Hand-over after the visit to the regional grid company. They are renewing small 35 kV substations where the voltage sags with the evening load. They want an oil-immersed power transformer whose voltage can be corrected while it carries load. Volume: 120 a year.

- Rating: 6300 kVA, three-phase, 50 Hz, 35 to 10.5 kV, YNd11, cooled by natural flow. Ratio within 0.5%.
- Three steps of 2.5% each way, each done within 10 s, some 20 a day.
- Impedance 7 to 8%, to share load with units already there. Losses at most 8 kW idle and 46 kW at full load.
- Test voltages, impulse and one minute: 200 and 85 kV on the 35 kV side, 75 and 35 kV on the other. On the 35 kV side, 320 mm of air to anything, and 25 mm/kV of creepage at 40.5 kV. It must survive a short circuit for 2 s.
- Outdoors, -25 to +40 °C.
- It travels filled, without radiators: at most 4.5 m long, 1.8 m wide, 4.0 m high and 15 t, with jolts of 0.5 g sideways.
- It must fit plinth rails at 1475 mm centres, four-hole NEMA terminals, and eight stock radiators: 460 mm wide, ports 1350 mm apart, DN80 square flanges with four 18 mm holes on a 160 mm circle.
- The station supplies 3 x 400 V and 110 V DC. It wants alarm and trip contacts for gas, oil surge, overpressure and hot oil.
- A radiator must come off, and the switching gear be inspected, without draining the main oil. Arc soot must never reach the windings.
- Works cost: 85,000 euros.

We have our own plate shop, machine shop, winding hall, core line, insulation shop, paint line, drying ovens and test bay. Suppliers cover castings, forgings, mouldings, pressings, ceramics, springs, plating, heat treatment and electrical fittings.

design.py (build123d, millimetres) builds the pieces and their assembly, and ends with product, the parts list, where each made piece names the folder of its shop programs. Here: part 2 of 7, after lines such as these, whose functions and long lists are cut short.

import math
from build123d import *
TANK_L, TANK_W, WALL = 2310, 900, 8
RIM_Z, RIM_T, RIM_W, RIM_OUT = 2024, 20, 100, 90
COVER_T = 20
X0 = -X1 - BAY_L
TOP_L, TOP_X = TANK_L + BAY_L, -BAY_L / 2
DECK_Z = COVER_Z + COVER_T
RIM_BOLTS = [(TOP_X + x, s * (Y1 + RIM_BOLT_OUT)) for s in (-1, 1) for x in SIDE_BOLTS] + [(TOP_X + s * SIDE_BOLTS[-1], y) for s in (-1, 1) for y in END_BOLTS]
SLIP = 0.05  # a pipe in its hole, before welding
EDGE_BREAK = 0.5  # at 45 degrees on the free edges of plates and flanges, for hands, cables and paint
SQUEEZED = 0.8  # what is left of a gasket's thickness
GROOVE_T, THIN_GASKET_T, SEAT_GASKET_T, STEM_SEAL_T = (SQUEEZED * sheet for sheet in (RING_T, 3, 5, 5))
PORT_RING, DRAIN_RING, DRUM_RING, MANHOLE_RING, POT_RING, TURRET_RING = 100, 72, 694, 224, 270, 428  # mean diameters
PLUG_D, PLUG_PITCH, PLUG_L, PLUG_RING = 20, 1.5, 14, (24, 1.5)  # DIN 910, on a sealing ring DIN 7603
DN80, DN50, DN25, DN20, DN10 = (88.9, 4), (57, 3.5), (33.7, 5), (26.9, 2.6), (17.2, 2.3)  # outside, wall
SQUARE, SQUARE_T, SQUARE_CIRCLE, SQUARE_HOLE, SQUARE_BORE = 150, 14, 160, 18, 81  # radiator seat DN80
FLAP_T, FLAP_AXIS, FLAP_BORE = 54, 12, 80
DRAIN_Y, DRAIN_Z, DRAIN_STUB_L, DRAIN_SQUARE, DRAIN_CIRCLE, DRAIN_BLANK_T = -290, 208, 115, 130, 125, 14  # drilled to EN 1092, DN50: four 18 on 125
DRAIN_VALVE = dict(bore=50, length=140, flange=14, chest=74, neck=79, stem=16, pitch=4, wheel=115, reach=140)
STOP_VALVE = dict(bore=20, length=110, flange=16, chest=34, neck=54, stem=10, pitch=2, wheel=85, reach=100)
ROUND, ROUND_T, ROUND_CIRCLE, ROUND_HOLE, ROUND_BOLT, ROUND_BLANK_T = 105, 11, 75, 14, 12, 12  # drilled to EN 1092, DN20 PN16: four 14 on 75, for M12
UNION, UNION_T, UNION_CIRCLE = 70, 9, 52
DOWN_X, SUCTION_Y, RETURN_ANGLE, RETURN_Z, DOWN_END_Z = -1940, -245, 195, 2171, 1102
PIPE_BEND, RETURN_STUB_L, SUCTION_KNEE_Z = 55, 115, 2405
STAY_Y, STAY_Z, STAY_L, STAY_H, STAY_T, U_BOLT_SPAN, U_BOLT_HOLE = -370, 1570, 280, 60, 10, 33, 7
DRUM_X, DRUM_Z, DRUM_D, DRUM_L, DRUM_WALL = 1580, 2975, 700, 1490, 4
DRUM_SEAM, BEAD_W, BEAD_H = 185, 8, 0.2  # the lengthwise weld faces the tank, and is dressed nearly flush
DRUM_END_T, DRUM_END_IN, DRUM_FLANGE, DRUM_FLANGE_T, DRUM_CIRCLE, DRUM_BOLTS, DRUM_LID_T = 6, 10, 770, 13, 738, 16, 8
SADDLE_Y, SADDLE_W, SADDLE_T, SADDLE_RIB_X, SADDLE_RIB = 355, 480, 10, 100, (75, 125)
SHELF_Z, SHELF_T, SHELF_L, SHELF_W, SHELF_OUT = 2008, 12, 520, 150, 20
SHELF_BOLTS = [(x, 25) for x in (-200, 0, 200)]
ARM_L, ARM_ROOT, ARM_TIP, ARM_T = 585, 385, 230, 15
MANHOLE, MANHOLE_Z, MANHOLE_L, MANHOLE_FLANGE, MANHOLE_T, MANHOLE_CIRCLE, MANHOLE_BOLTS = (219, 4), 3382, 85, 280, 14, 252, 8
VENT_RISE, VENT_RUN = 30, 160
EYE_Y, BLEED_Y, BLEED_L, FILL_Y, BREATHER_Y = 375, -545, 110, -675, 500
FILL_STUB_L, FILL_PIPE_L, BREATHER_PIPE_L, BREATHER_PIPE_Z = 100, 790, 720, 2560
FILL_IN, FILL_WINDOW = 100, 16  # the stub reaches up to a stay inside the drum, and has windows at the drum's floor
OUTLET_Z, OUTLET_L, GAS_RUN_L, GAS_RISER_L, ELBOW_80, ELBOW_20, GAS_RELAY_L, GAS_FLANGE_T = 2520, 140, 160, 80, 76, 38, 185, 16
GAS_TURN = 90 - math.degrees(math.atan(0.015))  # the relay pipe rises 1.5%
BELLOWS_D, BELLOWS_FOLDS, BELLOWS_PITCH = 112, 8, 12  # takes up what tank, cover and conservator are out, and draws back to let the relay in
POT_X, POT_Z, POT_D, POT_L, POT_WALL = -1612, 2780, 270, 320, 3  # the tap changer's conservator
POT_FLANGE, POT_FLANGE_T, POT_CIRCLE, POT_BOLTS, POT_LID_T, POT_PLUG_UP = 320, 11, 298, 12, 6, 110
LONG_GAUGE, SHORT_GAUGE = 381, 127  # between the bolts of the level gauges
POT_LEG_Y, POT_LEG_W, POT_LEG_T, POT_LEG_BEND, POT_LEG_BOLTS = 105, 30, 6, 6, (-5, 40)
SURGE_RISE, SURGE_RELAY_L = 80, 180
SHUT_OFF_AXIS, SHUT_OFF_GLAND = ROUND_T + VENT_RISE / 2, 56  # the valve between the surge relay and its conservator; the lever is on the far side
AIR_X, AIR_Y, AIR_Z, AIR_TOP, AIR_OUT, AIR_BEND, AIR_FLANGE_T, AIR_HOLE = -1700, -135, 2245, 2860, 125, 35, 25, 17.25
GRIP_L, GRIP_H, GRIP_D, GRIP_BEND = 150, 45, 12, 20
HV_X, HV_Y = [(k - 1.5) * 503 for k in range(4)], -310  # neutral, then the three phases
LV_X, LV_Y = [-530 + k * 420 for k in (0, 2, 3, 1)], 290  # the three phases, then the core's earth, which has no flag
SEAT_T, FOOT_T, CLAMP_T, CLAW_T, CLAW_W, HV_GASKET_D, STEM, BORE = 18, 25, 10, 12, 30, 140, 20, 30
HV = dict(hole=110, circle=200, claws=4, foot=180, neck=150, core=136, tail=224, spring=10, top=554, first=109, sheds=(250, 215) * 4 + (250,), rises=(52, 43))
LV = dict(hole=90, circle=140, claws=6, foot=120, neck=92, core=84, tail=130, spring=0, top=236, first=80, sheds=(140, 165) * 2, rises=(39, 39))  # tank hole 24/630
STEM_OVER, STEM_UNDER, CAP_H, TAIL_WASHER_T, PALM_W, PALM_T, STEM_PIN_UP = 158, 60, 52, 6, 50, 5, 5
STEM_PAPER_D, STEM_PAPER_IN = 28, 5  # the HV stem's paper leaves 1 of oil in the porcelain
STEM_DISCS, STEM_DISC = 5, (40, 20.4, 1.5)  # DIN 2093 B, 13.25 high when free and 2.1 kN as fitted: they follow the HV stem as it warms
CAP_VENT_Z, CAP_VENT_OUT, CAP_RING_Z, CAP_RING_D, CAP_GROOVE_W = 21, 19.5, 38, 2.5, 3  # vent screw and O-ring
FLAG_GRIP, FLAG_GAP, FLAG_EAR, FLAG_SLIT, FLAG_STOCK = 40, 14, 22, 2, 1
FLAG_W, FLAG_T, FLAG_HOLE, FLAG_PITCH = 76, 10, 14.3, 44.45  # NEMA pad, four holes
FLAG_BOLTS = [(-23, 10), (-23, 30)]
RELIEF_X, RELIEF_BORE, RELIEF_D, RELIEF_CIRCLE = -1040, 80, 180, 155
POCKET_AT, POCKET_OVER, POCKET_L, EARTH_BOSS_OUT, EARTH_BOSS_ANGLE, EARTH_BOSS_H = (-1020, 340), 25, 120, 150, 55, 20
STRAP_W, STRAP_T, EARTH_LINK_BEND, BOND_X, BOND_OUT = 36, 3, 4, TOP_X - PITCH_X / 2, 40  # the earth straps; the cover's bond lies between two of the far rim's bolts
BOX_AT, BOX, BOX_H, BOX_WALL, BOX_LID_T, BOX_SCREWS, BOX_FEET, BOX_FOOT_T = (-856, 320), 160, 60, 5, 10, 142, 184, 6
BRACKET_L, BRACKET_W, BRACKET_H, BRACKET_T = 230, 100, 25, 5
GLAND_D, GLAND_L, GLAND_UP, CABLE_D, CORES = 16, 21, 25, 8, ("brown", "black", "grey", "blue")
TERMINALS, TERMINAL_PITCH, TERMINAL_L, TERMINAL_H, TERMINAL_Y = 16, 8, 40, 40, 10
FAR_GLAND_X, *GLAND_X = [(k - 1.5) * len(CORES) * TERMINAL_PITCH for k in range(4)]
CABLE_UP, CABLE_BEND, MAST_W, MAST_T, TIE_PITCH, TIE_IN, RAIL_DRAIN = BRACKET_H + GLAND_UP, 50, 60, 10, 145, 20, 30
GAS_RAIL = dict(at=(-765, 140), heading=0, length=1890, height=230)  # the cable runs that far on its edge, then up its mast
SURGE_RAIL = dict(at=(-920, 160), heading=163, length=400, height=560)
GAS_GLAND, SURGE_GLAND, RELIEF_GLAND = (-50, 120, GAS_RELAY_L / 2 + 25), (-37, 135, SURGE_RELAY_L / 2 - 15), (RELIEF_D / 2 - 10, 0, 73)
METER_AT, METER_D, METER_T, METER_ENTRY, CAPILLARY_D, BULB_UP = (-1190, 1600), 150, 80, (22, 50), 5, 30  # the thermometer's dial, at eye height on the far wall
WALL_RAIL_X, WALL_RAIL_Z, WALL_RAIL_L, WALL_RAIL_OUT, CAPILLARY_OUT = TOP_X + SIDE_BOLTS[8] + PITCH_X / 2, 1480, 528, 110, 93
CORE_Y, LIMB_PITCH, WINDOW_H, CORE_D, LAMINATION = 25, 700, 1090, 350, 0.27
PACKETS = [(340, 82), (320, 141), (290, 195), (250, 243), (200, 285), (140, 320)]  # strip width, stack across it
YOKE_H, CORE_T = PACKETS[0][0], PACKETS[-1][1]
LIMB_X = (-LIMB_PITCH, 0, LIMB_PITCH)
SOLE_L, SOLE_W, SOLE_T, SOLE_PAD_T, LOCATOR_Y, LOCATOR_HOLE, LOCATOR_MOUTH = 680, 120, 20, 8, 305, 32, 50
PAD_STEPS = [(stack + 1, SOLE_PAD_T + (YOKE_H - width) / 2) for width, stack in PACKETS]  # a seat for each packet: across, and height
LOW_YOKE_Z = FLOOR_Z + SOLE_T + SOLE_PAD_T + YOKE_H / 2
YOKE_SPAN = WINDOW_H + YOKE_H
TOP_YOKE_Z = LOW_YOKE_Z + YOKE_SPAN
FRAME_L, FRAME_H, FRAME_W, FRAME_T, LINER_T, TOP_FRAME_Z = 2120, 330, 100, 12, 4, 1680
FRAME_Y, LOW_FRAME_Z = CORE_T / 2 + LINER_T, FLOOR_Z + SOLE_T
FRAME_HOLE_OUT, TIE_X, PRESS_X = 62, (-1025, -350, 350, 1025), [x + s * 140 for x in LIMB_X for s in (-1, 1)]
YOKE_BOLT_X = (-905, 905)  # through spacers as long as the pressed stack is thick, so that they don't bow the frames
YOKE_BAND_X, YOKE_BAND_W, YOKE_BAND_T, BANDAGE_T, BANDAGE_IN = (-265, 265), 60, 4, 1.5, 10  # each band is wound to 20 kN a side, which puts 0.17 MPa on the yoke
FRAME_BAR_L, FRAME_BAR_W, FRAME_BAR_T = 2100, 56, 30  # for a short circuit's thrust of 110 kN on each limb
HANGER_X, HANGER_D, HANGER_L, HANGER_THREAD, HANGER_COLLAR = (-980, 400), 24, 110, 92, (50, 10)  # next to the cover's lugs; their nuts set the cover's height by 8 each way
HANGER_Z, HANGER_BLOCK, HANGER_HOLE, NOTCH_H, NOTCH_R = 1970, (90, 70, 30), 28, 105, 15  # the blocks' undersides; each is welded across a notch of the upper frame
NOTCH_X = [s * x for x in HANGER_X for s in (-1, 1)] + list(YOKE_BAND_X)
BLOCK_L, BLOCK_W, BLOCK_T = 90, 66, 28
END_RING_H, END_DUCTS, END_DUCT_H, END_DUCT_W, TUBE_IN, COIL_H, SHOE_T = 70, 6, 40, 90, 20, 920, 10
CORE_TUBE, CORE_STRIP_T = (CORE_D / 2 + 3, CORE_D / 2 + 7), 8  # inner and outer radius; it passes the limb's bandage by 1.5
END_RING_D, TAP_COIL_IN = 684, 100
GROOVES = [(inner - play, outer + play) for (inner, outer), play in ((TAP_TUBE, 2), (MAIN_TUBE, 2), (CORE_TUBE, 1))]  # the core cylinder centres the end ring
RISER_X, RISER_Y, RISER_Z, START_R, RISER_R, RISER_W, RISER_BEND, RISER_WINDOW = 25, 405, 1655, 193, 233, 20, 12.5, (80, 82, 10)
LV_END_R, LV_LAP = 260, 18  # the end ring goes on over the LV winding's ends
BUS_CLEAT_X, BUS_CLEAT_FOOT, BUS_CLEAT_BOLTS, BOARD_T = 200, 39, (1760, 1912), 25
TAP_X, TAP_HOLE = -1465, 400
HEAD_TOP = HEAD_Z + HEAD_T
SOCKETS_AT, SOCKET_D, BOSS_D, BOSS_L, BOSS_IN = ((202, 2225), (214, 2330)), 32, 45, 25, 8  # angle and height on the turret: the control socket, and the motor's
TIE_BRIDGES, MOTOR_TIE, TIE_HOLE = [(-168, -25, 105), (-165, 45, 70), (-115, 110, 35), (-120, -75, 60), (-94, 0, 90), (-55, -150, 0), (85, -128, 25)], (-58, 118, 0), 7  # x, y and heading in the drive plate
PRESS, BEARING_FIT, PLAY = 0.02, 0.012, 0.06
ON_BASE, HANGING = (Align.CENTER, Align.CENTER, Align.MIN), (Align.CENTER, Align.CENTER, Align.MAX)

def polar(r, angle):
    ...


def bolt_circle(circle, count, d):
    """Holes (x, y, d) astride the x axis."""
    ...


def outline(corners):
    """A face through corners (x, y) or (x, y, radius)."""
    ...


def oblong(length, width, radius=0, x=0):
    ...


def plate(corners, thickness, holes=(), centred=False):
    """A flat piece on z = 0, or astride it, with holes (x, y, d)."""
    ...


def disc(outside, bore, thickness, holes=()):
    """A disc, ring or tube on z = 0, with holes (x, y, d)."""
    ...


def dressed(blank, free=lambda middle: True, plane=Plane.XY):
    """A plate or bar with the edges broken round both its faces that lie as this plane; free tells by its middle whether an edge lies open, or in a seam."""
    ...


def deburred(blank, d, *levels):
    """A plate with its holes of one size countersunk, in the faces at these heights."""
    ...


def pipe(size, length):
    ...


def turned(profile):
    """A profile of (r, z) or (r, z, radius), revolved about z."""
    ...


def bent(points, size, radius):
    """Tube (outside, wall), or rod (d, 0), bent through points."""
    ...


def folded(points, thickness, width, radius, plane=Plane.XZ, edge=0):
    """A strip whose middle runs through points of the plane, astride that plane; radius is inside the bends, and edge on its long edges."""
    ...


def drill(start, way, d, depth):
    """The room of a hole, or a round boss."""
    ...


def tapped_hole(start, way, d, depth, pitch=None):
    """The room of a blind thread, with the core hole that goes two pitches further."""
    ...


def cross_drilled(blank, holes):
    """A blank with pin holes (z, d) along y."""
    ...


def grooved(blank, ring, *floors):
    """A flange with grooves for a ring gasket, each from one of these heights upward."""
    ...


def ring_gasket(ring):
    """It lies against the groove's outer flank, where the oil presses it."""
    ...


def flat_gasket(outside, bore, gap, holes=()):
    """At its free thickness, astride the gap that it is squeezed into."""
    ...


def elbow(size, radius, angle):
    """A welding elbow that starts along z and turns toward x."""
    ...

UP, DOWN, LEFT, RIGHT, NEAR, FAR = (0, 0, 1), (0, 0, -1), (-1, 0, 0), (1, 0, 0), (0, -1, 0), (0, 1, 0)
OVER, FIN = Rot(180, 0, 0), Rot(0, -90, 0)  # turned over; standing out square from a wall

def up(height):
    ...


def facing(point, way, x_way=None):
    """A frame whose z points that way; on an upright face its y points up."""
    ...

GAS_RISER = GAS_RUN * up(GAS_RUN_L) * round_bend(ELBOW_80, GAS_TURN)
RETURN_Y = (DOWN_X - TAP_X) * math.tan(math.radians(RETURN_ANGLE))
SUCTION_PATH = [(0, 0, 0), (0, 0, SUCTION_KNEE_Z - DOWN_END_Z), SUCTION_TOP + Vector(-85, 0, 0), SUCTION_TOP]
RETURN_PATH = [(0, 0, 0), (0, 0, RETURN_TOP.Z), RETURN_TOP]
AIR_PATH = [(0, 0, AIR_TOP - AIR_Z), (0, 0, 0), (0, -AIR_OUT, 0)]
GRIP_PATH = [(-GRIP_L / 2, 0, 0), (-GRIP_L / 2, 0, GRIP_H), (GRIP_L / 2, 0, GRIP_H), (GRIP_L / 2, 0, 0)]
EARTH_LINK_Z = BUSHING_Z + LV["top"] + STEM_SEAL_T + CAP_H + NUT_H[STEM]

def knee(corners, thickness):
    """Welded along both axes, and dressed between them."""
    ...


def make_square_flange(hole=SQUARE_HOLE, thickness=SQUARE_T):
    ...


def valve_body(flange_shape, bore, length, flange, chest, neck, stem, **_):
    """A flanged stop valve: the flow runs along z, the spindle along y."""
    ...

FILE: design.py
def valve_wheel(bore, length, stem, wheel, reach, **_):
    """Plug, spindle and hand wheel, shut."""
    plug, rim = bore / 2 + 2, wheel / 14
    with BuildPart() as part:
        with Locations(Location((0, 0, length / 2), (-90, 0, 0))):
            add(turned([(0, -plug), (plug - 0.05, -plug), (plug - 0.05, plug), (stem / 2, plug), (stem / 2, reach - 8), (stem, reach - 8), (stem, reach + 6), (stem / 2, reach + 6), (stem / 2, reach + 12), (0, reach + 12)]))
        with Locations(Location((0, reach, length / 2), (-90, 0, 0))):
            Torus(wheel / 2 - rim, rim)
            Cylinder(wheel / 2 - rim, 5)
            with PolarLocations(wheel / 4, 5, 18):
                Cylinder(wheel / 11, 6, mode=Mode.SUBTRACT)
    return part.part


def make_drain_stub():
    return pipe(DN50, DRAIN_STUB_L)


def drain_square(bore, thickness):
    return plate(oblong(DRAIN_SQUARE, DRAIN_SQUARE, 10), thickness, [(0, 0, bore), *bolt_circle(DRAIN_CIRCLE, 4, SQUARE_HOLE)])


def make_drain_flange():
    return grooved(drain_square(DRAIN_VALVE["bore"], DRAIN_VALVE["flange"]), DRAIN_RING, DRAIN_VALVE["flange"] - GROOVE_T)


def make_drain_gasket():
    return ring_gasket(DRAIN_RING)


def make_drain_blank():
    return grooved(drain_square(PLUG_D, DRAIN_BLANK_T), DRAIN_RING, 0)  # with the sampling plug


def make_drain_valve_body():
    return valve_body(drain_square(DRAIN_VALVE["bore"], DRAIN_VALVE["flange"]), **DRAIN_VALVE)


def make_drain_valve_wheel():
    return valve_wheel(**DRAIN_VALVE)


def make_round_flange(hole=ROUND_HOLE, thickness=ROUND_T):
    return disc(ROUND, STOP_VALVE["bore"], thickness, bolt_circle(ROUND_CIRCLE, 4, hole))


def make_tapped_flange():
    return make_round_flange(ROUND_BOLT)


def make_round_blank():
    return disc(ROUND, 0, ROUND_BLANK_T, bolt_circle(ROUND_CIRCLE, 4, ROUND_BOLT))


def make_vent_flange():
    return disc(ROUND + 10, PLUG_D, SQUARE_T, bolt_circle(ROUND_CIRCLE + 10, 4, 11))


def make_round_gasket():
    return flat_gasket(ROUND - 4, 22, THIN_GASKET_T, bolt_circle(ROUND_CIRCLE, 4, ROUND_HOLE))


def make_stop_valve_body():
    return valve_body(make_round_flange(thickness=STOP_VALVE["flange"]), **STOP_VALVE)


def make_stop_valve_wheel():
    return valve_wheel(**STOP_VALVE)


def make_union_flange(hole=9):
    return disc(UNION, 20, UNION_T, bolt_circle(UNION_CIRCLE, 4, hole))


def make_union_seat():
    return make_union_flange(8)


def make_union_gasket():
    return flat_gasket(UNION - 2, 22, THIN_GASKET_T, bolt_circle(UNION_CIRCLE, 4, 9))


def make_suction_pipe():
    return bent(SUCTION_PATH, DN20, PIPE_BEND)


def make_return_pipe():
    return bent(RETURN_PATH, DN20, PIPE_BEND)


def make_pipe_stay():
    x = DOWN_X + DN20[0] / 2 + STAY_T / 2 - X0
    with BuildPart() as part:
        add(folded([(0, 0), (x, 0), (x, STAY_L)], STAY_T, STAY_H, 1.5 * STAY_T, Plane.XY))
        for y in (SUCTION_Y, RETURN_Y):
            for s in (-1, 1):
                add(drill((x - STAY_T, y - STAY_Y + s * U_BOLT_SPAN / 2, 0), RIGHT, U_BOLT_HOLE, 2 * STAY_T), mode=Mode.SUBTRACT)
    return part.part


def make_u_bolt():
    r = U_BOLT_SPAN / 2
    with BuildPart() as part:
        with BuildSketch():
            with Locations((r, 0)):
                Circle(3)
        revolve(axis=Axis.Y, revolution_arc=180)
        with Locations((r, 0, 0), (-r, 0, 0)):
            Cylinder(3, 30, align=ON_BASE)
    return part.part


# ---------------------------------------------------------------- pieces: cover and bushings
def make_cover():
    holes = [(x, y, 14) for x, y in RIM_BOLTS] + [(x, HV_Y, HV["hole"]) for x in HV_X] + [(x, LV_Y, LV["hole"]) for x in LV_X]
    holes += [(TAP_X, 0, TAP_HOLE), (RELIEF_X, 0, RELIEF_BORE), (GAS_RISER.position.X, 0, DN80[0] + SLIP), (*POCKET_AT, 25)]
    return dressed(plate(oblong(TOP_L + 2 * RIM_OUT, TANK_W + 2 * RIM_OUT, 5, TOP_X), COVER_T, holes))


def make_cover_lug():
    return plate([(-50, 0), (50, 0), (50, 105, 25), (-50, 105, 25)], 20, [(0, 58, 42)], centred=True)


def make_hanger():
    """A threaded stud, welded under the cover by its collar."""
    r, (collar, t) = HANGER_D / 2, HANGER_COLLAR
    return turned([(0, 0), (collar / 2, 0), (collar / 2, t), (r, t, 2), (r, HANGER_L - 2), (r - 2, HANGER_L), (0, HANGER_L)])


def bushing_seat(hole, circle, claws, **_):
    return disc(circle + 32, hole, SEAT_T, bolt_circle(circle, claws, 10))


def porcelain(hole, foot, neck, core, tail, top, first, sheds, rises, **_):
    profile = [(BORE / 2, -tail), (hole / 2 - 16, -tail, 4), (hole / 2 - 2, -50), (hole / 2 - 2, 0), (foot / 2, 0, 2), (foot / 2, FOOT_T, 2), (neck / 2, FOOT_T, 3)]
    z = first
    for k, shed in enumerate(sheds):
        profile += [((core if k else neck) / 2, z + 2, 4), (shed / 2, z - 6, 3), (shed / 2, z + 4, 4)]
        if k < len(sheds) - 1:
            profile.append((core / 2, z + 4 + (shed - core) / 5, 4))
            z += rises[k % 2]
    with BuildPart() as part:
        add(turned(profile + [(27, top - 16, 4), (27, top, 2), (BORE / 2, top)]))
        with BuildSketch(Plane.XZ):
            with Locations((0, -tail)):
                SlotCenterToCenter(2 * STEM_PIN_UP + 2, 6.6, rotation=90)  # takes the pin that keeps the stem from turning, and lets the oil in
        extrude(amount=hole / 2, both=True, mode=Mode.SUBTRACT)
    return part.part


def stem_threads(tail, spring, top, **_):
    """Each from its end of the stem; the O-ring runs on the plain rod between."""
    return (-tail - spring - STEM_UNDER, -tail - 2), (top + STEM_OVER, top + CAP_H - 2)


def stem(tail, spring, top, **_):
    low, high, r = -tail - spring - STEM_UNDER, top + STEM_OVER, STEM / 2
    blank = turned([(0, low), (r - 1.5, low), (r, low + 1.5), (r, high - 1.5), (r - 1.5, high), (0, high)])  # M20 at both ends
    return cross_drilled(blank, [(STEM_PIN_UP - tail, 6 - PRESS)])


def make_hv_seat():
    return bushing_seat(**HV)


def make_lv_seat():
    return bushing_seat(**LV)


def make_hv_gasket():
    return flat_gasket(HV_GASKET_D, HV["hole"] - 3, SEAT_GASKET_T)


def make_lv_gasket():
    return flat_gasket(LV["foot"] - 4, LV["hole"] - 3, SEAT_GASKET_T)


def make_hv_porcelain():
    return porcelain(**HV)


def make_lv_porcelain():
    return porcelain(**LV)


def make_hv_stem():
    return stem(**HV)


def make_stem_paper():
    """From the cross pin to the porcelain's top."""
    return disc(STEM_PAPER_D, STEM + 2 * SLIP, HV["tail"] + HV["top"] - STEM_PIN_UP - 2 * STEM_PAPER_IN)


def make_lv_stem():
    return stem(**LV)


def make_stem_seal():
    return flat_gasket(46, STEM, STEM_SEAL_T)


def make_cap_gasket():
    return flat_gasket(47, BORE, STEM_SEAL_T)


def make_stem_ring():
    with BuildPart() as part:
        Torus((STEM + CAP_RING_D) / 2, CAP_RING_D / 2)
    return part.part


def make_tail_washer():
    return disc(54, STEM + 0.5, TAIL_WASHER_T)


def make_stem_spring():
    """Discs in series; the first bears with its rim, the last with its eye."""
    outer, inner, pitch = STEM_DISC[0] / 2, STEM_DISC[1] / 2, HV["spring"] / STEM_DISCS
    cone = pitch - STEM_DISC[2]
    one = turned([(inner, cone), (outer - 1, 0), (outer, 0), (outer, pitch - cone), (inner + 1, pitch), (inner, pitch)])
    with BuildPart() as part:  # the stack is one solid
        with Locations([up((k + 1) * pitch) * OVER if k % 2 else up(k * pitch) for k in range(STEM_DISCS)]):
            add(one)
    return part.part


def make_bushing_cap():
    """Air from the porcelain gathers in its chamber, and leaves by the vent screw."""
    bore, groove, chamber = STEM / 2 + 0.15, STEM / 2 + SQUEEZED * CAP_RING_D, CAP_VENT_Z + 6
    with BuildPart() as part:
        add(turned([(13, -3), (BORE / 2 - 0.1, -3), (BORE / 2 - 0.1, 0), (24, 0), (24, 10), (21, 13), (20, CAP_H - 6, 4), (16, CAP_H), (bore, CAP_H), (bore, CAP_RING_Z + CAP_GROOVE_W / 2), (groove, CAP_RING_Z + CAP_GROOVE_W / 2),
                    (groove, CAP_RING_Z - CAP_GROOVE_W / 2), (bore, CAP_RING_Z - CAP_GROOVE_W / 2), (bore, chamber + 1), (13, chamber)]))
        add([drill((0, 0, CAP_VENT_Z), FAR, 6, 30), drill((0, CAP_VENT_OUT, CAP_VENT_Z), FAR, 14, 10)], mode=Mode.SUBTRACT)
    return part.part


def make_vent_screw():
    with BuildPart() as part:
        add(turned([(0, -8), (3, -8), (3, 0), (6, 0), (6, 4.6, 2.6), (0, 4.6)]))
        with Locations((0, 0, 4.6)):
            Box(6, 1.2, 5, mode=Mode.SUBTRACT)
            Box(1.2, 6, 5, mode=Mode.SUBTRACT)
    return part.part


def make_bushing_claw():
    """Its heel is bolted hard down on the seat, which sets the gasket's squeeze; the toe lies on the porcelain's ground foot."""
    heel, back = FOOT_T + SEAT_GASKET_T, (HV["foot"] - HV["circle"]) / 2 + 1.5
    with BuildPart() as part:
        with BuildSketch(Plane.XZ):
            add(outline([(-20, 0, 1), (back, 0, 1), (back, -heel, 1), (15, -heel, 1), (15, CLAW_T, 3), (-20, CLAW_T, 3)]))
        extrude(amount=CLAW_W / 2, both=True)
        Hole(5.5)
    return part.part


def make_clamp_half():
    """Two of them hold an LV bushing by its foot."""
    outside = LV["circle"] + 30
    with BuildPart() as part:
        add(disc(outside, LV["neck"] + 7, CLAMP_T, bolt_circle(LV["circle"], LV["claws"], 11)))
        split(bisect_by=Plane.ZX.offset(1))
    return part.part


def flag_casting():
    """Barrel, ears, web and pad, before they are machined."""
    half, low = FLAG_W / 2, FLAG_GRIP + FLAG_GAP
    with BuildPart() as part:
        with BuildSketch() as barrel:
            Circle(16)
            with Locations((0, -16)):
                Rectangle(FLAG_EAR, 32)
            fillet([v for v in barrel.vertices() if v.Y < -1], 2)
        extrude(amount=FLAG_GRIP)
        with BuildSketch(Plane.XZ):
            add(outline([(-24, 0, 3), (-12, 0), (-12, low, 3), (half, low, 5), (half, low + FLAG_W, 5), (-half, low + FLAG_W, 5), (-half, low, 5)]))
        extrude(amount=FLAG_T / 2 + FLAG_STOCK, both=True)
        fillet([e for e in part.edges().filter_by(Axis.Z) if -16 < e.center().X < -13], 2)
    return part.part


def make_terminal_flag():
    """Screwed onto the stem, then clamped."""
    with BuildPart() as part:
        add(flag_casting())
        Cylinder(STEM / 2, FLAG_GRIP, align=ON_BASE, mode=Mode.SUBTRACT)
        with Locations([(0, s * (FLAG_T + FLAG_STOCK) / 2, FLAG_GRIP + FLAG_GAP) for s in (-1, 1)]):
            Box(FLAG_W, FLAG_STOCK, FLAG_W, align=ON_BASE, mode=Mode.SUBTRACT)  # contact faces
        with BuildSketch(Plane.XZ):
            with Locations((0, FLAG_GRIP + FLAG_GAP + FLAG_W / 2)):
                with GridLocations(FLAG_PITCH, FLAG_PITCH, 2, 2):
                    Circle(FLAG_HOLE / 2)
        extrude(amount=FLAG_T, both=True, mode=Mode.SUBTRACT)
        with Locations((0, -20, 0)):
            Box(FLAG_SLIT, 30, FLAG_GRIP, align=ON_BASE, mode=Mode.SUBTRACT)
        for y, z in FLAG_BOLTS:
            add([drill((0, y, z), RIGHT, 9, FLAG_EAR / 2), drill((0, y, z), LEFT, 8, FLAG_EAR / 2)], mode=Mode.SUBTRACT)
    return part.part


def make_relief_seat():
    return grooved(disc(RELIEF_D, RELIEF_BORE, SEAT_T, bolt_circle(RELIEF_CIRCLE, 4, 10)), PORT_RING, SEAT_T - GROOVE_T)


def make_relief_valve():
    with BuildPart() as part:
        r = RELIEF_D / 2
        add(turned([(RELIEF_BORE / 2, 0), (r, 0), (r, 12), (55, 12), (55, 62), (r - 8, 62), (r - 8, 90, 10), (8, 94), (8, 112), (0, 112), (0, 40), (RELIEF_BORE / 2, 40)]))
        with PolarLocations(RELIEF_CIRCLE / 2, 4, 45):
            Cylinder(5.5, 12, align=ON_BASE, mode=Mode.SUBTRACT)
        with Locations(facing(RELIEF_GLAND, RIGHT)):
            add(make_cable_gland())
    return part.part


def make_thermometer_pocket():
    with BuildPart() as part:
        add(turned([(0, -POCKET_L), (10, -POCKET_L), (12, 2 - POCKET_L), (12, 0), (19, 0), (19, POCKET_OVER - 1), (18, POCKET_OVER), (6, POCKET_OVER), (6, 10 - POCKET_L), (0, 6.4 - POCKET_L)]))
        add(tapped_hole((0, 0, POCKET_OVER), DOWN, PLUG_D, PLUG_L + 2, PLUG_PITCH), mode=Mode.SUBTRACT)
    return part.part


def make_thermometer_bulb():
    with BuildPart() as part:
        add(turned([(0, -130), (5, -130), (5, -PLUG_L), (PLUG_D / 2, -PLUG_L), (PLUG_D / 2, 18), (5, 22), (5, BULB_UP), (0, BULB_UP)]))
        with BuildSketch():
            RegularPolygon(13.5, 6, major_radius=False)
        extrude(amount=12)
    return part.part


def meter_entry(side):
    """Under the thermometer's case: the cable's (-1) and the capillary's (1)."""
    return facing((side * METER_ENTRY[0], -METER_D / 2 - 5, METER_ENTRY[1]), NEAR)


def make_thermometer():
    """The dial faces z; y points up."""
    r, face = METER_D / 2, METER_T - 4
    with BuildPart() as part:
        add(turned([(0, 0), (r, 0), (r, METER_T, 3), (r - 8, METER_T), (r - 8, face), (0, face)]))
        add(plate(oblong(BOX_FEET + 20, 30, 8), BOX_FOOT_T, [(s * BOX_FEET / 2, 0, 5.5) for s in (-1, 1)]))
        with Locations((0, 5 - r, METER_ENTRY[1])):
            Box(2 * METER_ENTRY[0] + 26, 20, 30)
        with Locations(meter_entry(-1)):
            add(make_cable_gland())
        with Locations(meter_entry(1)):
            Cylinder(5, GLAND_L, align=ON_BASE)
        with BuildSketch(Plane.XY.offset(face)):
            with PolarLocations(r - 18, 13, -30, 260):
                Rectangle(12, 1)
        extrude(amount=-0.5, mode=Mode.SUBTRACT)
        with BuildSketch(Plane.XY.offset(face)):
            Circle(6)
            Rectangle(r - 28, 2, align=(Align.MAX, Align.CENTER))  # hand
        extrude(amount=2)
    return part.part


def boss(outside, bore, length):
    return turned([(bore / 2, 0), (outside / 2, 0), (outside / 2, length - 1), (outside / 2 - 1, length), (bore / 2, length)])


def make_earth_boss():
    return boss(38, 10, EARTH_BOSS_H)


def earth_link_path():
    m, drop = STRAP_T / 2, DECK_Z + EARTH_BOSS_H - EARTH_LINK_Z
    return [(-20, m), (EARTH_BOSS_OUT - 35, m), (EARTH_BOSS_OUT - 35, drop + m), (EARTH_BOSS_OUT + STRAP_W / 2, drop + m)]


def make_earth_link():
    with BuildPart() as part:  # taken off to test the core's insulation
        add(folded(earth_link_path(), STRAP_T, STRAP_W, EARTH_LINK_BEND, edge=EDGE_BREAK))
        Hole(10.5)
        with Locations((EARTH_BOSS_OUT, 0, 0)):
            Hole(5.5)
    return part.part


def make_cover_bond():
    """Earths the cover, and the core with it, to the tank past the paint and the gasket; the origin lies on the upper boss."""
    top, low = STRAP_T / 2, RIM_Z - DECK_Z - 2 * EARTH_BOSS_H - STRAP_T / 2
    with BuildPart() as part:
        add(folded([(-STRAP_W / 2, top), (BOND_OUT, top), (BOND_OUT, low), (-STRAP_W / 2, low)], STRAP_T, STRAP_W, 4, Plane.YZ))
        Hole(5.5)
    return part.part


# ---------------------------------------------------------------- pieces: terminal box and cable rails
def make_cable_gland():
    with BuildPart() as part:
        add(turned([(0, -6), (GLAND_D / 2, -6), (GLAND_D / 2, GLAND_L, 3), (0, GLAND_L)]))
        with BuildSketch(Plane.XY, Plane.XY.offset(8)):
            RegularPolygon(9, 6, major_radius=False)
        extrude(amount=6)
        Hole(CABLE_D / 2)
    return part.part


def make_box_bracket():
    """Keeps the box off the hot cover."""
    x, top = (BRACKET_L - BRACKET_T) / 2, BRACKET_H - BRACKET_T / 2
    with BuildPart() as part:
        add(folded([(-x, 0), (-x, top), (x, top), (x, 0)], BRACKET_T, BRACKET_W, BRACKET_T))
        with GridLocations(BOX_FEET, 0, 2, 1):
            Hole(2.5)
    return part.part


def make_terminal_box():
    with BuildPart() as part:
        add(plate(oblong(BOX, BOX, 9), BOX_H))
        add(plate(oblong(BOX_FEET + 20, 30, 8), BOX_FOOT_T, [(s * BOX_FEET / 2, 0, 5.5) for s in (-1, 1)]))
        with BuildSketch(Plane.XY.offset(BOX_WALL)):
            Rectangle(BOX - 2 * BOX_WALL, BOX - 2 * BOX_WALL)
            with GridLocations(BOX_SCREWS, BOX_SCREWS, 2, 2):
                Circle(8, mode=Mode.SUBTRACT)
        extrude(amount=BOX_H, mode=Mode.SUBTRACT)
        add([drill((x, y, BOX_H), DOWN, 5, 15) for x, y, _ in oblong(BOX_SCREWS, BOX_SCREWS)], mode=Mode.SUBTRACT)
        add([drill((x, 0, GLAND_UP), NEAR, GLAND_D, BOX) for x in GLAND_X] + [drill((x, 0, GLAND_UP), FAR, d, BOX) for x, d in ((0, PLUG_D), (FAR_GLAND_X, GLAND_D))], mode=Mode.SUBTRACT)
        with Locations((0, TERMINAL_Y, 0)):
            Box((TERMINALS + 2) * TERMINAL_PITCH, 35, BOX_WALL + 7.5, align=ON_BASE)  # DIN rail
            with GridLocations(TERMINAL_PITCH, 0, TERMINALS, 1):
                Box(TERMINAL_PITCH - 0.5, TERMINAL_L, TERMINAL_H, align=ON_BASE)
                with Locations([(0, s * TERMINAL_L / 4, TERMINAL_H) for s in (-1, 1)], [facing((0, s * TERMINAL_L / 2, GLAND_UP), FAR) for s in (-1, 1)]):
                    Cylinder(2.25, 18, mode=Mode.SUBTRACT)  # screw wells and wire entries
    return part.part


def make_terminal_box_lid():
    """With its seal and its captive screws."""
    with BuildPart() as part:
        add(plate(oblong(BOX, BOX, 9), BOX_LID_T))
        fillet(part.edges().group_by(Axis.Z)[-1], 3)
        add(plate(oblong(BOX - 2 * BOX_WALL, BOX - 2 * BOX_WALL, 35), BOX_LID_T - 3), mode=Mode.SUBTRACT)
        with Locations([(x, y, BOX_LID_T - 3) for x, y, _ in oblong(BOX_SCREWS, BOX_SCREWS)]):
            add(make_screw(5, BOX_LID_T + 7))
    return part.part


def tie_row(first, last):
    spans = math.ceil((last - first) / TIE_PITCH)
    return [first + k * (last - first) / spans for k in range(spans + 1)]


def rail_ties(length, height, **_):
    """Where the cable is tied: along the edge, then up the mast."""
    return [(x, CABLE_UP) for x in tie_row(TIE_IN, length - CABLE_BEND - TIE_IN)], [(length, z) for z in tie_row(CABLE_UP + CABLE_BEND + TIE_IN, height - 30)]


def cable_rail(length, height, **more):
    edge, mast, (level, upright) = CABLE_UP - CABLE_D / 2, length + CABLE_D / 2, rail_ties(length, height, **more)
    holes = [(x, edge - 10, TIE_HOLE) for x, _ in level] + [(mast + 10, z, TIE_HOLE) for _, z in upright]
    drains = [((a + b) / 2, 0, RAIL_DRAIN) for (a, _), (b, _) in zip(level, level[1:])]
    blank = plate([(0, 0), (mast + MAST_W, 0), (mast + MAST_W, height, 10), (mast, height, 10), (mast, edge, 20), (0, edge, 10)], MAST_T, holes + drains, centred=True)
    return dressed(blank, lambda middle: middle.Y > RAIL_DRAIN / 2 + SLIP)


def make_long_cable_rail():
    return cable_rail(**GAS_RAIL)


def make_short_cable_rail():
    return cable_rail(**SURGE_RAIL)


def make_wall_cable_rail():
    """Leads the thermometer's cable and capillary down, clear of the rim; x points out from the wall."""
    holes = tie_holes([(CAPILLARY_OUT, z, 90) for z in tie_row(TIE_IN, WALL_RAIL_L - TIE_IN)], 2 * TIE_HOLE)
    blank = plate([(0, 0), (WALL_RAIL_OUT, 0, 10), (WALL_RAIL_OUT, WALL_RAIL_L, 10), (0, WALL_RAIL_L)], WALL, holes, centred=True)
    return deburred(dressed(blank, lambda middle: middle.X > SLIP), TIE_HOLE, -WALL / 2, WALL / 2)


# ---------------------------------------------------------------- pieces: conservators
def make_conservator_shell():
    with BuildPart() as part:
        with BuildSketch(Plane.XZ):
            Circle(DRUM_D / 2)
            Circle(DRUM_D / 2 - DRUM_WALL, mode=Mode.SUBTRACT)
        extrude(amount=DRUM_L / 2, both=True)
        chamfer(part.faces().sort_by(Axis.Y)[0].edges(), EDGE_BREAK)  # this rim stands proud of the recessed end
        with BuildSketch(Plane.XZ):
            with Locations(polar(DRUM_D / 2, DRUM_SEAM)):
                Rectangle(2 * BEAD_H, BEAD_W, rotation=DRUM_SEAM)
        extrude(amount=DRUM_L / 2 - EDGE_BREAK, both=True)
        for y, way, d in ((0, UP, MANHOLE[0]), (BLEED_Y, UP, 30), (0, DOWN, DN80[0]), (FILL_Y, DOWN, DN25[0]), (BREATHER_Y, DOWN, DN20[0])):
            with BuildSketch(Plane((0, y, 0), x_dir=RIGHT, z_dir=way)):
                Circle((d + SLIP) / 2)
            extrude(amount=DRUM_D, mode=Mode.SUBTRACT)
    return part.part


def make_conservator_end():
    return disc(DRUM_D - 2 * DRUM_WALL - SLIP, 0, DRUM_END_T)


def make_conservator_grip():
    return bent(GRIP_PATH, (GRIP_D, 0), GRIP_BEND)


def make_conservator_flange():
    blank = dressed(disc(DRUM_FLANGE, DRUM_D - 30, DRUM_FLANGE_T, bolt_circle(DRUM_CIRCLE, DRUM_BOLTS, 10)))
    return grooved(deburred(blank, 10, 0), DRUM_RING, DRUM_FLANGE_T - GROOVE_T)


def make_conservator_gasket():
    return ring_gasket(DRUM_RING)


def make_conservator_lid():
    return dressed(disc(DRUM_FLANGE, 0, DRUM_LID_T, bolt_circle(DRUM_CIRCLE, DRUM_BOLTS, 11) + bolt_circle(LONG_GAUGE, 2, 12.5)))


def level_gauge(centres):
    with BuildPart() as part:  # on the far end
        Box(35, centres + 32, 17, align=ON_BASE)
        fillet(part.edges().filter_by(Axis.Z), 8)
        with Locations((0, 0, 17)):
            Box(17.5, centres - 26, 4, mode=Mode.SUBTRACT)  # window
        with GridLocations(0, centres, 1, 2):
            Cylinder(6, 21, align=HANGING)  # hollow bolts
        with BuildSketch(Plane.XY.offset(17)):
            with GridLocations(0, centres, 1, 2):
                RegularPolygon(9, 6, major_radius=False)
        extrude(amount=5)
    return part.part


def make_long_level_gauge():
    return level_gauge(LONG_GAUGE)


def make_short_level_gauge():
    return level_gauge(SHORT_GAUGE)


def make_saddle():
    axis = DRUM_Z - SHELF_Z - 2 * SHELF_T
    with BuildPart() as part:
        with BuildSketch():
            Rectangle(SADDLE_W, axis, align=(Align.CENTER, Align.MIN))
            with Locations((0, axis)):
                Circle(DRUM_D / 2, mode=Mode.SUBTRACT)
        extrude(amount=SADDLE_T / 2, both=True)
    return dressed(part.part, lambda middle: math.isclose(abs(middle.X), SADDLE_W / 2))


def make_saddle_rib():
    height = DRUM_Z - SHELF_Z - 2 * SHELF_T - math.sqrt((DRUM_D / 2) ** 2 - (SADDLE_RIB_X - WALL / 2) ** 2)
    return dressed(plate([(0, 0), (SADDLE_RIB[0], 0), (SADDLE_RIB[1], height), (0, height)], WALL, centred=True), lambda middle: middle.X > SADDLE_RIB[0])


def make_saddle_plate():
    return dressed(plate(oblong(SHELF_L, SHELF_W, 8), SHELF_T, [(x, y, 18) for x, y in SHELF_BOLTS]))


def make_conservator_arm():
    return knee([(0, 0), (0, -ARM_ROOT), (ARM_L, -ARM_TIP), (ARM_L, 0)], ARM_T)


def make_manhole_neck():
    return pipe(MANHOLE, MANHOLE_L)


def make_manhole_flange():
    return grooved(disc(MANHOLE_FLANGE, 205, MANHOLE_T, bolt_circle(MANHOLE_CIRCLE, MANHOLE_BOLTS, 10)), MANHOLE_RING, MANHOLE_T - GROOVE_T)


def make_manhole_gasket():
    return ring_gasket(MANHOLE_RING)


def make_manhole_lid():
    return dressed(disc(MANHOLE_FLANGE, 20, DRUM_LID_T, bolt_circle(MANHOLE_CIRCLE, MANHOLE_BOLTS, 11)))


def make_short_nipple():
    return pipe(DN20, VENT_RISE)


def make_long_nipple():
    return pipe(DN20, SURGE_RISE)


def make_vent_pipe():
    return pipe(DN20, VENT_RUN)


def make_small_elbow():
    return elbow(DN20, ELBOW_20, 90)


def make_large_elbow():
    return elbow(DN80, ELBOW_80, GAS_TURN)


def make_lifting_eye():
    return plate([(-32, 0), (32, 0), (32, 75, 22), (-32, 75, 22)], 8, [(0, 44, 34)], centred=True)


def make_bleed_stub():
    with BuildPart() as part:
        add(boss(30, PLUG_D - PLUG_PITCH, BLEED_L))
        add(drill((0, 0, BLEED_L), DOWN, PLUG_D, PLUG_L + 3), mode=Mode.SUBTRACT)
    return part.part


def make_fill_stub():
    return cross_drilled(pipe(DN25, FILL_IN + FILL_STUB_L), [(FILL_IN - FILL_WINDOW / 2, FILL_WINDOW)])


def make_fill_stay():
    end = DRUM_END_IN + DRUM_END_T - DRUM_L / 2 - FILL_Y
    return plate([(-40, end), (40, end), (30, 30, 20), (-30, 30, 20)], WALL, [(0, 0, DN25[0] + 0.3)])


def make_fill_pipe():
    return pipe(DN25, FILL_PIPE_L)


def make_breather_pipe():
    return pipe(DN20, BREATHER_PIPE_L)  # reaches the air above the oil

def make_breather():
    with BuildPart() as part:
        add(turned([(10, 0), (UNION / 2, 0), (UNION / 2, UNION_T), (14, UNION_T), (14, 55), (55, 55), (55, 70), (50, 70), (50, 220), (55, 220), (55, 235), (35, 235), (35, 275, 6), (0, 275), (0, 60), (10, 60)]))
        with PolarLocations(UNION_CIRCLE / 2, 4, 45):
            Cylinder(4, UNION_T, align=ON_BASE, mode=Mode.SUBTRACT)
    return part.part


def make_outlet_pipe():
    return pipe(DN80, OUTLET_L)


def make_gas_bellows():
    r, w = DN80[0] / 2 - 1, BELLOWS_PITCH / 4
    with BuildPart() as part:  # the folds are solid
        add(pipe(DN80, GAS_RUN_L))
        with Locations([(0, 0, (GAS_RUN_L + (2 * k + 1 - BELLOWS_FOLDS) * BELLOWS_PITCH) / 2) for k in range(BELLOWS_FOLDS)]):
            add(turned([(r, -w), (BELLOWS_D / 2, -w, 2.5), (BELLOWS_D / 2, w, 2.5), (r, w)]))
    return part.part


def make_gas_riser():
    return pipe(DN80, GAS_RISER_L)


def make_gas_relay():
    """The oil runs along z; y points up."""
    with BuildPart() as part:
        Cylinder(47, GAS_RELAY_L, align=ON_BASE)
        with Locations((0, 0, 0), (0, 0, GAS_RELAY_L - GAS_FLANGE_T)):
            add(make_square_flange(16, GAS_FLANGE_T))
        for low, high, width, length in ((-70, 85, 84, 110), (85, 100, 130, 150), (100, 140, 100, 120)):  # float chamber, lid, terminal box
            with BuildSketch(Plane((0, low, GAS_RELAY_L / 2), x_dir=RIGHT, z_dir=FAR)):
                RectangleRounded(width, length, 20)
            extrude(amount=high - low)
        Cylinder(FLAP_BORE / 2, GAS_RELAY_L, align=ON_BASE, mode=Mode.SUBTRACT)
        with Locations((0, 8, GAS_RELAY_L / 2)):
            Box(66, 140, 84, mode=Mode.SUBTRACT)
        with Locations(facing(GAS_GLAND, LEFT)):
            add(make_cable_gland())
    return grooved(part.part, PORT_RING, 0, GAS_RELAY_L - GROOVE_T)


def make_surge_relay():
    """The oil runs along z; y points up."""
    with BuildPart() as part:
        Cylinder(20, SURGE_RELAY_L, align=ON_BASE)
        with Locations((0, 0, 0), (0, 0, SURGE_RELAY_L - GAS_FLANGE_T)):
            add(make_round_flange(ROUND_BOLT, GAS_FLANGE_T))
        for low, high, width, length in ((-42, 108, 80, 84), (108, 116, 90, 94), (116, 160, 74, 80)):  # vane chamber, lid, terminal box
            with BuildSketch(Plane((0, low, SURGE_RELAY_L / 2), x_dir=RIGHT, z_dir=FAR)):
                RectangleRounded(width, length, 10)
            extrude(amount=high - low)
        fillet(part.edges().group_by(Axis.Y)[-1], 8)
        Cylinder(10, SURGE_RELAY_L, align=ON_BASE, mode=Mode.SUBTRACT)
        with Locations((0, 33, SURGE_RELAY_L / 2)):
            Box(64, 136, 68, mode=Mode.SUBTRACT)
        with Locations(facing(SURGE_GLAND, LEFT)):
            add(make_cable_gland())
    return part.part


def make_shut_off_body():
    """A flange at one end and a welding neck at the other, so it stays tight when the relay comes out. Its disc is taken out for the welding."""
    with BuildPart() as part:
        add(make_round_flange())
        Cylinder(DN20[0] / 2, ROUND_T + VENT_RISE, align=ON_BASE)
        add(drill((18, 0, SHUT_OFF_AXIS), LEFT, 18, 18 + SHUT_OFF_GLAND))
        add(drill((14, 0, SHUT_OFF_AXIS), LEFT, 6.1, ROUND), mode=Mode.SUBTRACT)
        Hole(STOP_VALVE["bore"] / 2)
    return part.part


def make_shut_off_disc():
    """With its spindle and lever, open."""
    with BuildPart() as part:
        add(drill((0, -1, SHUT_OFF_AXIS), FAR, STOP_VALVE["bore"] - 0.2, 2))
        add(drill((13.9, 0, SHUT_OFF_AXIS), LEFT, 6, SHUT_OFF_GLAND + 22))
        with BuildSketch(Plane.YZ.offset(-SHUT_OFF_GLAND)):
            SlotCenterPoint((0, SHUT_OFF_AXIS + 25), (0, SHUT_OFF_AXIS), 14)
        extrude(amount=-5)
    return part.part


def make_small_conservator_shell():
    with BuildPart() as part:
        with BuildSketch(Plane.XZ):
            Circle(POT_D / 2)
            Circle(POT_D / 2 - POT_WALL, mode=Mode.SUBTRACT)
        extrude(amount=POT_L / 2, both=True)
        chamfer(part.faces().sort_by(Axis.Y)[-1].outer_wire().edges(), EDGE_BREAK)
        for x, y, way, d in ((0, 0, DOWN, DN20[0] + SLIP), (AIR_X - POT_X, AIR_Y, DOWN, AIR_HOLE), (0, POT_LEG_Y, UP, BOSS_D + SLIP)):
            add(drill((x, y, 0), way, d, POT_D), mode=Mode.SUBTRACT)
    return part.part


def make_small_conservator_end():
    return disc(POT_D - 2 * POT_WALL - SLIP, 0, DRUM_END_T, bolt_circle(SHORT_GAUGE, 2, 12.5))


def make_small_conservator_flange():
    return grooved(dressed(disc(POT_FLANGE, POT_D - 20, POT_FLANGE_T, bolt_circle(POT_CIRCLE, POT_BOLTS, 8))), POT_RING, POT_FLANGE_T - GROOVE_T)


def make_small_conservator_gasket():
    return ring_gasket(POT_RING)


def make_small_conservator_lid():
    return dressed(disc(POT_FLANGE, 0, POT_LID_T, bolt_circle(POT_CIRCLE, POT_BOLTS, 9) + [(0, POT_PLUG_UP, PLUG_D)]))


def leg_path():
    """The middle of the bar, about the drum's axis; both ends lie flat on the drum."""
    tangent = lambda angle, run: tuple(a + b for a, b in zip(polar(POT_D / 2 + POT_LEG_T / 2, angle), polar(run, angle + 90)))
    foot, lean, tab = HEAD_TOP + POT_LEG_T / 2 - POT_Z, 197, 310
    slope = (foot - tangent(lean, 0)[1]) / math.cos(math.radians(lean))
    return [tangent(lean, -12), tangent(lean, slope), (tangent(tab, -22)[0], foot), tangent(tab, -22), tangent(tab, 20)]


def make_small_conservator_leg():
    with BuildPart() as part:
        add(folded(leg_path(), POT_LEG_T, POT_LEG_W, POT_LEG_BEND))
        for x in POT_LEG_BOLTS:
            add(drill((x, 0, HEAD_TOP - POT_Z), UP, 9, POT_LEG_T), mode=Mode.SUBTRACT)
    return part.part


def make_air_pipe():
    return bent(AIR_PATH, DN10, AIR_BEND)


def make_air_flange():
    with BuildPart() as part:
        add(disc(68, 12, AIR_FLANGE_T, bolt_circle(50, 4, 6.6)))
        add(tapped_hole((0, 0, AIR_FLANGE_T), DOWN, PLUG_D, PLUG_L + 2, PLUG_PITCH), mode=Mode.SUBTRACT)
    return part.part


def make_filler_breather():
    return turned([(5, -14), (10, -14), (10, 0), (16, 0), (16, 10), (28, 10), (28, 55, 8), (0, 55), (0, 15), (5, 15)])


# ---------------------------------------------------------------- pieces: core and coils
def core_bar(shape, length, plane):
    """Packets of strip, stepped to fill a circle and cut to a mitred shape in XZ; the sheets lie square to y."""
    with BuildPart() as part:  # the stack is one solid
        with BuildSketch(plane):
            for width, stack in PACKETS:
                Rectangle(width, stack)
        extrude(amount=length, both=True)
        with BuildSketch(Plane.XZ):
            add(outline(shape))
        extrude(amount=CORE_T, both=True, mode=Mode.INTERSECT)
    return part.part


def make_yoke():
    h, p = YOKE_H / 2, LIMB_PITCH
    return core_bar([(-p - h, -h), (p + h, -h), (p - h, h), (h, h), (0, 0), (-h, h), (h - p, h)], p + h, Plane.ZY)


def make_outer_limb():
    h, s = YOKE_H / 2, YOKE_SPAN / 2
    return core_bar([(h, -s - h), (h, s + h), (-h, s - h), (-h, h - s)], s + h, Plane.XY)


def make_centre_limb():
    h, s = YOKE_H / 2, YOKE_SPAN / 2
    return core_bar([(0, -s), (h, h - s), (h, s - h), (0, s), (-h, s - h), (-h, h - s)], s, Plane.XY)


def make_core_sole():
    with BuildPart() as part:
        add(plate(oblong(SOLE_W, SOLE_L, 10), SOLE_T, [(0, s * (FRAME_Y + FRAME_HOLE_OUT), 16) for s in (-1, 1)]))
        with Locations([Pos(0, s * LOCATOR_Y) * OVER for s in (-1, 1)]):
            CounterSinkHole(LOCATOR_HOLE / 2, LOCATOR_MOUTH / 2, counter_sink_angle=90)  # finds the locator, and clears its weld
    return part.part


def make_sole_pad():
    """A step block: each packet of the yoke stands on it."""
    *steps, (_, height) = PAD_STEPS
    with BuildPart() as part:
        Box(SOLE_W, CORE_T - 2, height, align=ON_BASE)
        for across, z in steps:
            with Locations((0, 0, z)):
                Box(SOLE_W, across, height, align=ON_BASE, mode=Mode.SUBTRACT)
    return part.part


def taut_tape(half, thickness, width):
    """Resin-glass tape wound tight round these corners (x, y) and their mirror images, astride z = 0; it cures in drying."""
    corners, rim = sorted({(s * x, y) for x, y in half for s in (-1, 1)}), []
    for row in (corners, corners[::-1]):
        side = []
        for corner in map(Vector, row):
            while side[1:] and (side[-1] - side[-2]).cross(corner - side[-1]).Z <= 0:
                side.pop()
            side.append(corner)
        rim += [(corner.X, corner.Y) for corner in side[:-1]]
    with BuildPart() as part:
        with BuildSketch():
            add(outline(rim))
            offset(amount=thickness)
            add(outline(rim), mode=Mode.SUBTRACT)
        extrude(amount=width / 2, both=True)
    return part.part


def packet_corners(z=0):
    return [(stack / 2, z + s * width / 2) for width, stack in PACKETS for s in (-1, 1)]


def make_limb_bandage():
    return taut_tape(packet_corners(), BANDAGE_T, WINDOW_H - 2 * BANDAGE_IN)


def make_lower_yoke_band():
    """Draws the two frames onto the yoke, through the window."""
    tips = [(FRAME_Y + FRAME_W, LOW_FRAME_Z + z) for z in (0, FRAME_H)]
    return taut_tape(packet_corners(LOW_YOKE_Z) + tips, YOKE_BAND_T, YOKE_BAND_W)  # without the pressboard slips on the steel's edges


def make_upper_yoke_band():
    """Lies in the frames' notches, and on the packets' corners."""
    tips = [(FRAME_W, 0), (FRAME_W, FRAME_T), (FRAME_HOLE_OUT + FRAME_BAR_W / 2, FRAME_T + FRAME_BAR_T), (FRAME_T, FRAME_H - NOTCH_H)]
    return taut_tape(packet_corners(TOP_YOKE_Z) + [(FRAME_Y + y, TOP_FRAME_Z + z) for y, z in tips], YOKE_BAND_T, YOKE_BAND_W)


def make_frame_spacer():
    return pipe(DN25, CORE_T)


def make_frame_liner():
    return plate(oblong(2 * YOKE_BOLT_X[1] + 60, 170), LINER_T, [(x, 0, 21) for x in YOKE_BOLT_X])


def clamp_frame(points, web_holes, flange_holes):
    """Folded plate along x; the web's back lies on y = 0."""
    with BuildPart() as part:
        add(folded(points, FRAME_T, FRAME_L, 20, Plane.YZ))
        for x, z, d in web_holes:
            add(drill((x, 0, z), FAR, d, FRAME_T), mode=Mode.SUBTRACT)
        for x, z, d in flange_holes:
            add(drill((x, FRAME_HOLE_OUT, z), UP, d, FRAME_T), mode=Mode.SUBTRACT)
    return part.part


def make_lower_frame():
    m = FRAME_T / 2
    return clamp_frame([(FRAME_W, m), (m, m), (m, FRAME_H - m), (FRAME_W, FRAME_H - m)], [(x, LOW_YOKE_Z - LOW_FRAME_Z, 22) for x in YOKE_BOLT_X],
                       [(x, 0, 18) for x in LIMB_X] + [(x, FRAME_H - FRAME_T, 21) for x in TIE_X])


def make_upper_frame():
    """It fits either side; the holes over the outer limbs take shackles."""
    m = FRAME_T / 2
    web = [(x, z - TOP_FRAME_Z, 22) for x, z in [(x, TOP_YOKE_Z) for x in YOKE_BOLT_X] + [(x, HANGER_Z) for x in LIMB_X[::2]]]
    web += [(s * BUS_CLEAT_X, z - TOP_FRAME_Z, 10) for z in BUS_CLEAT_BOLTS for s in (-1, 1)]
    with BuildPart() as part:
        add(clamp_frame([(FRAME_W, m), (m, m), (m, FRAME_H)], web, [(x, 0, 21) for x in (*PRESS_X, *TIE_X)]))
        with BuildSketch(Plane.XZ):
            with Locations([(x, FRAME_H) for x in NOTCH_X]):
                RectangleRounded(HANGER_BLOCK[0], 2 * NOTCH_H, NOTCH_R)
        extrude(amount=-FRAME_T, mode=Mode.SUBTRACT)
    return part.part


def make_hanger_block():
    length, width, thickness = HANGER_BLOCK
    return plate(oblong(length, width), thickness, [(0, 0, HANGER_HOLE)])


def make_anchor_bar():
    """Doubles the lower frame's flange, and takes the tie rods' threads."""
    return plate(oblong(FRAME_BAR_L, FRAME_BAR_W), FRAME_BAR_T, [(x, 0, 20) for x in TIE_X])


def make_press_bar():
    """Doubles the upper frame's flange, and takes the pressure screws' threads."""
    return plate(oblong(FRAME_BAR_L, FRAME_BAR_W), FRAME_BAR_T, [(x, 0, 20) for x in PRESS_X] + [(x, 0, 21) for x in TIE_X])


def make_coil_seat():
    return plate(oblong(PRESS_X[1] - PRESS_X[0] + BLOCK_L, BLOCK_W), BLOCK_T)


def make_coil_block():
    return plate(oblong(BLOCK_L, BLOCK_W), BLOCK_T)


def make_pressure_shoe():
    return turned([(0, 0), (28, 0), (28, SHOE_T + 5), (10.5, SHOE_T + 5), (10.5, SHOE_T), (0, SHOE_T)])


def make_end_ring():
    with BuildPart() as part:
        add(disc(END_RING_D, 2 * CORE_TUBE[0], END_RING_H))
        with BuildSketch():
            with Locations((0, -(START_R + LV_END_R) / 2)):
                RectangleRounded(*RISER_WINDOW)
        extrude(amount=END_RING_H, mode=Mode.SUBTRACT)
        with BuildSketch(Plane.XY.offset(END_RING_H)):
            with PolarLocations(END_RING_D / 2 - 80, END_DUCTS, 90):
                Rectangle(200, END_DUCT_W)  # oil ways
        extrude(amount=-END_DUCT_H, mode=Mode.SUBTRACT)
        with BuildSketch(Plane.XY.offset(END_RING_H)):
            for inner, outer in GROOVES:
                Circle(outer)
                Circle(inner, mode=Mode.SUBTRACT)
        extrude(amount=-TUBE_IN, mode=Mode.SUBTRACT)
    return part.part


def sleeve(radii, height):
    return disc(2 * radii[1], 2 * radii[0], height)


def coil_front(r, x):
    return -math.sqrt(r * r - x * x)
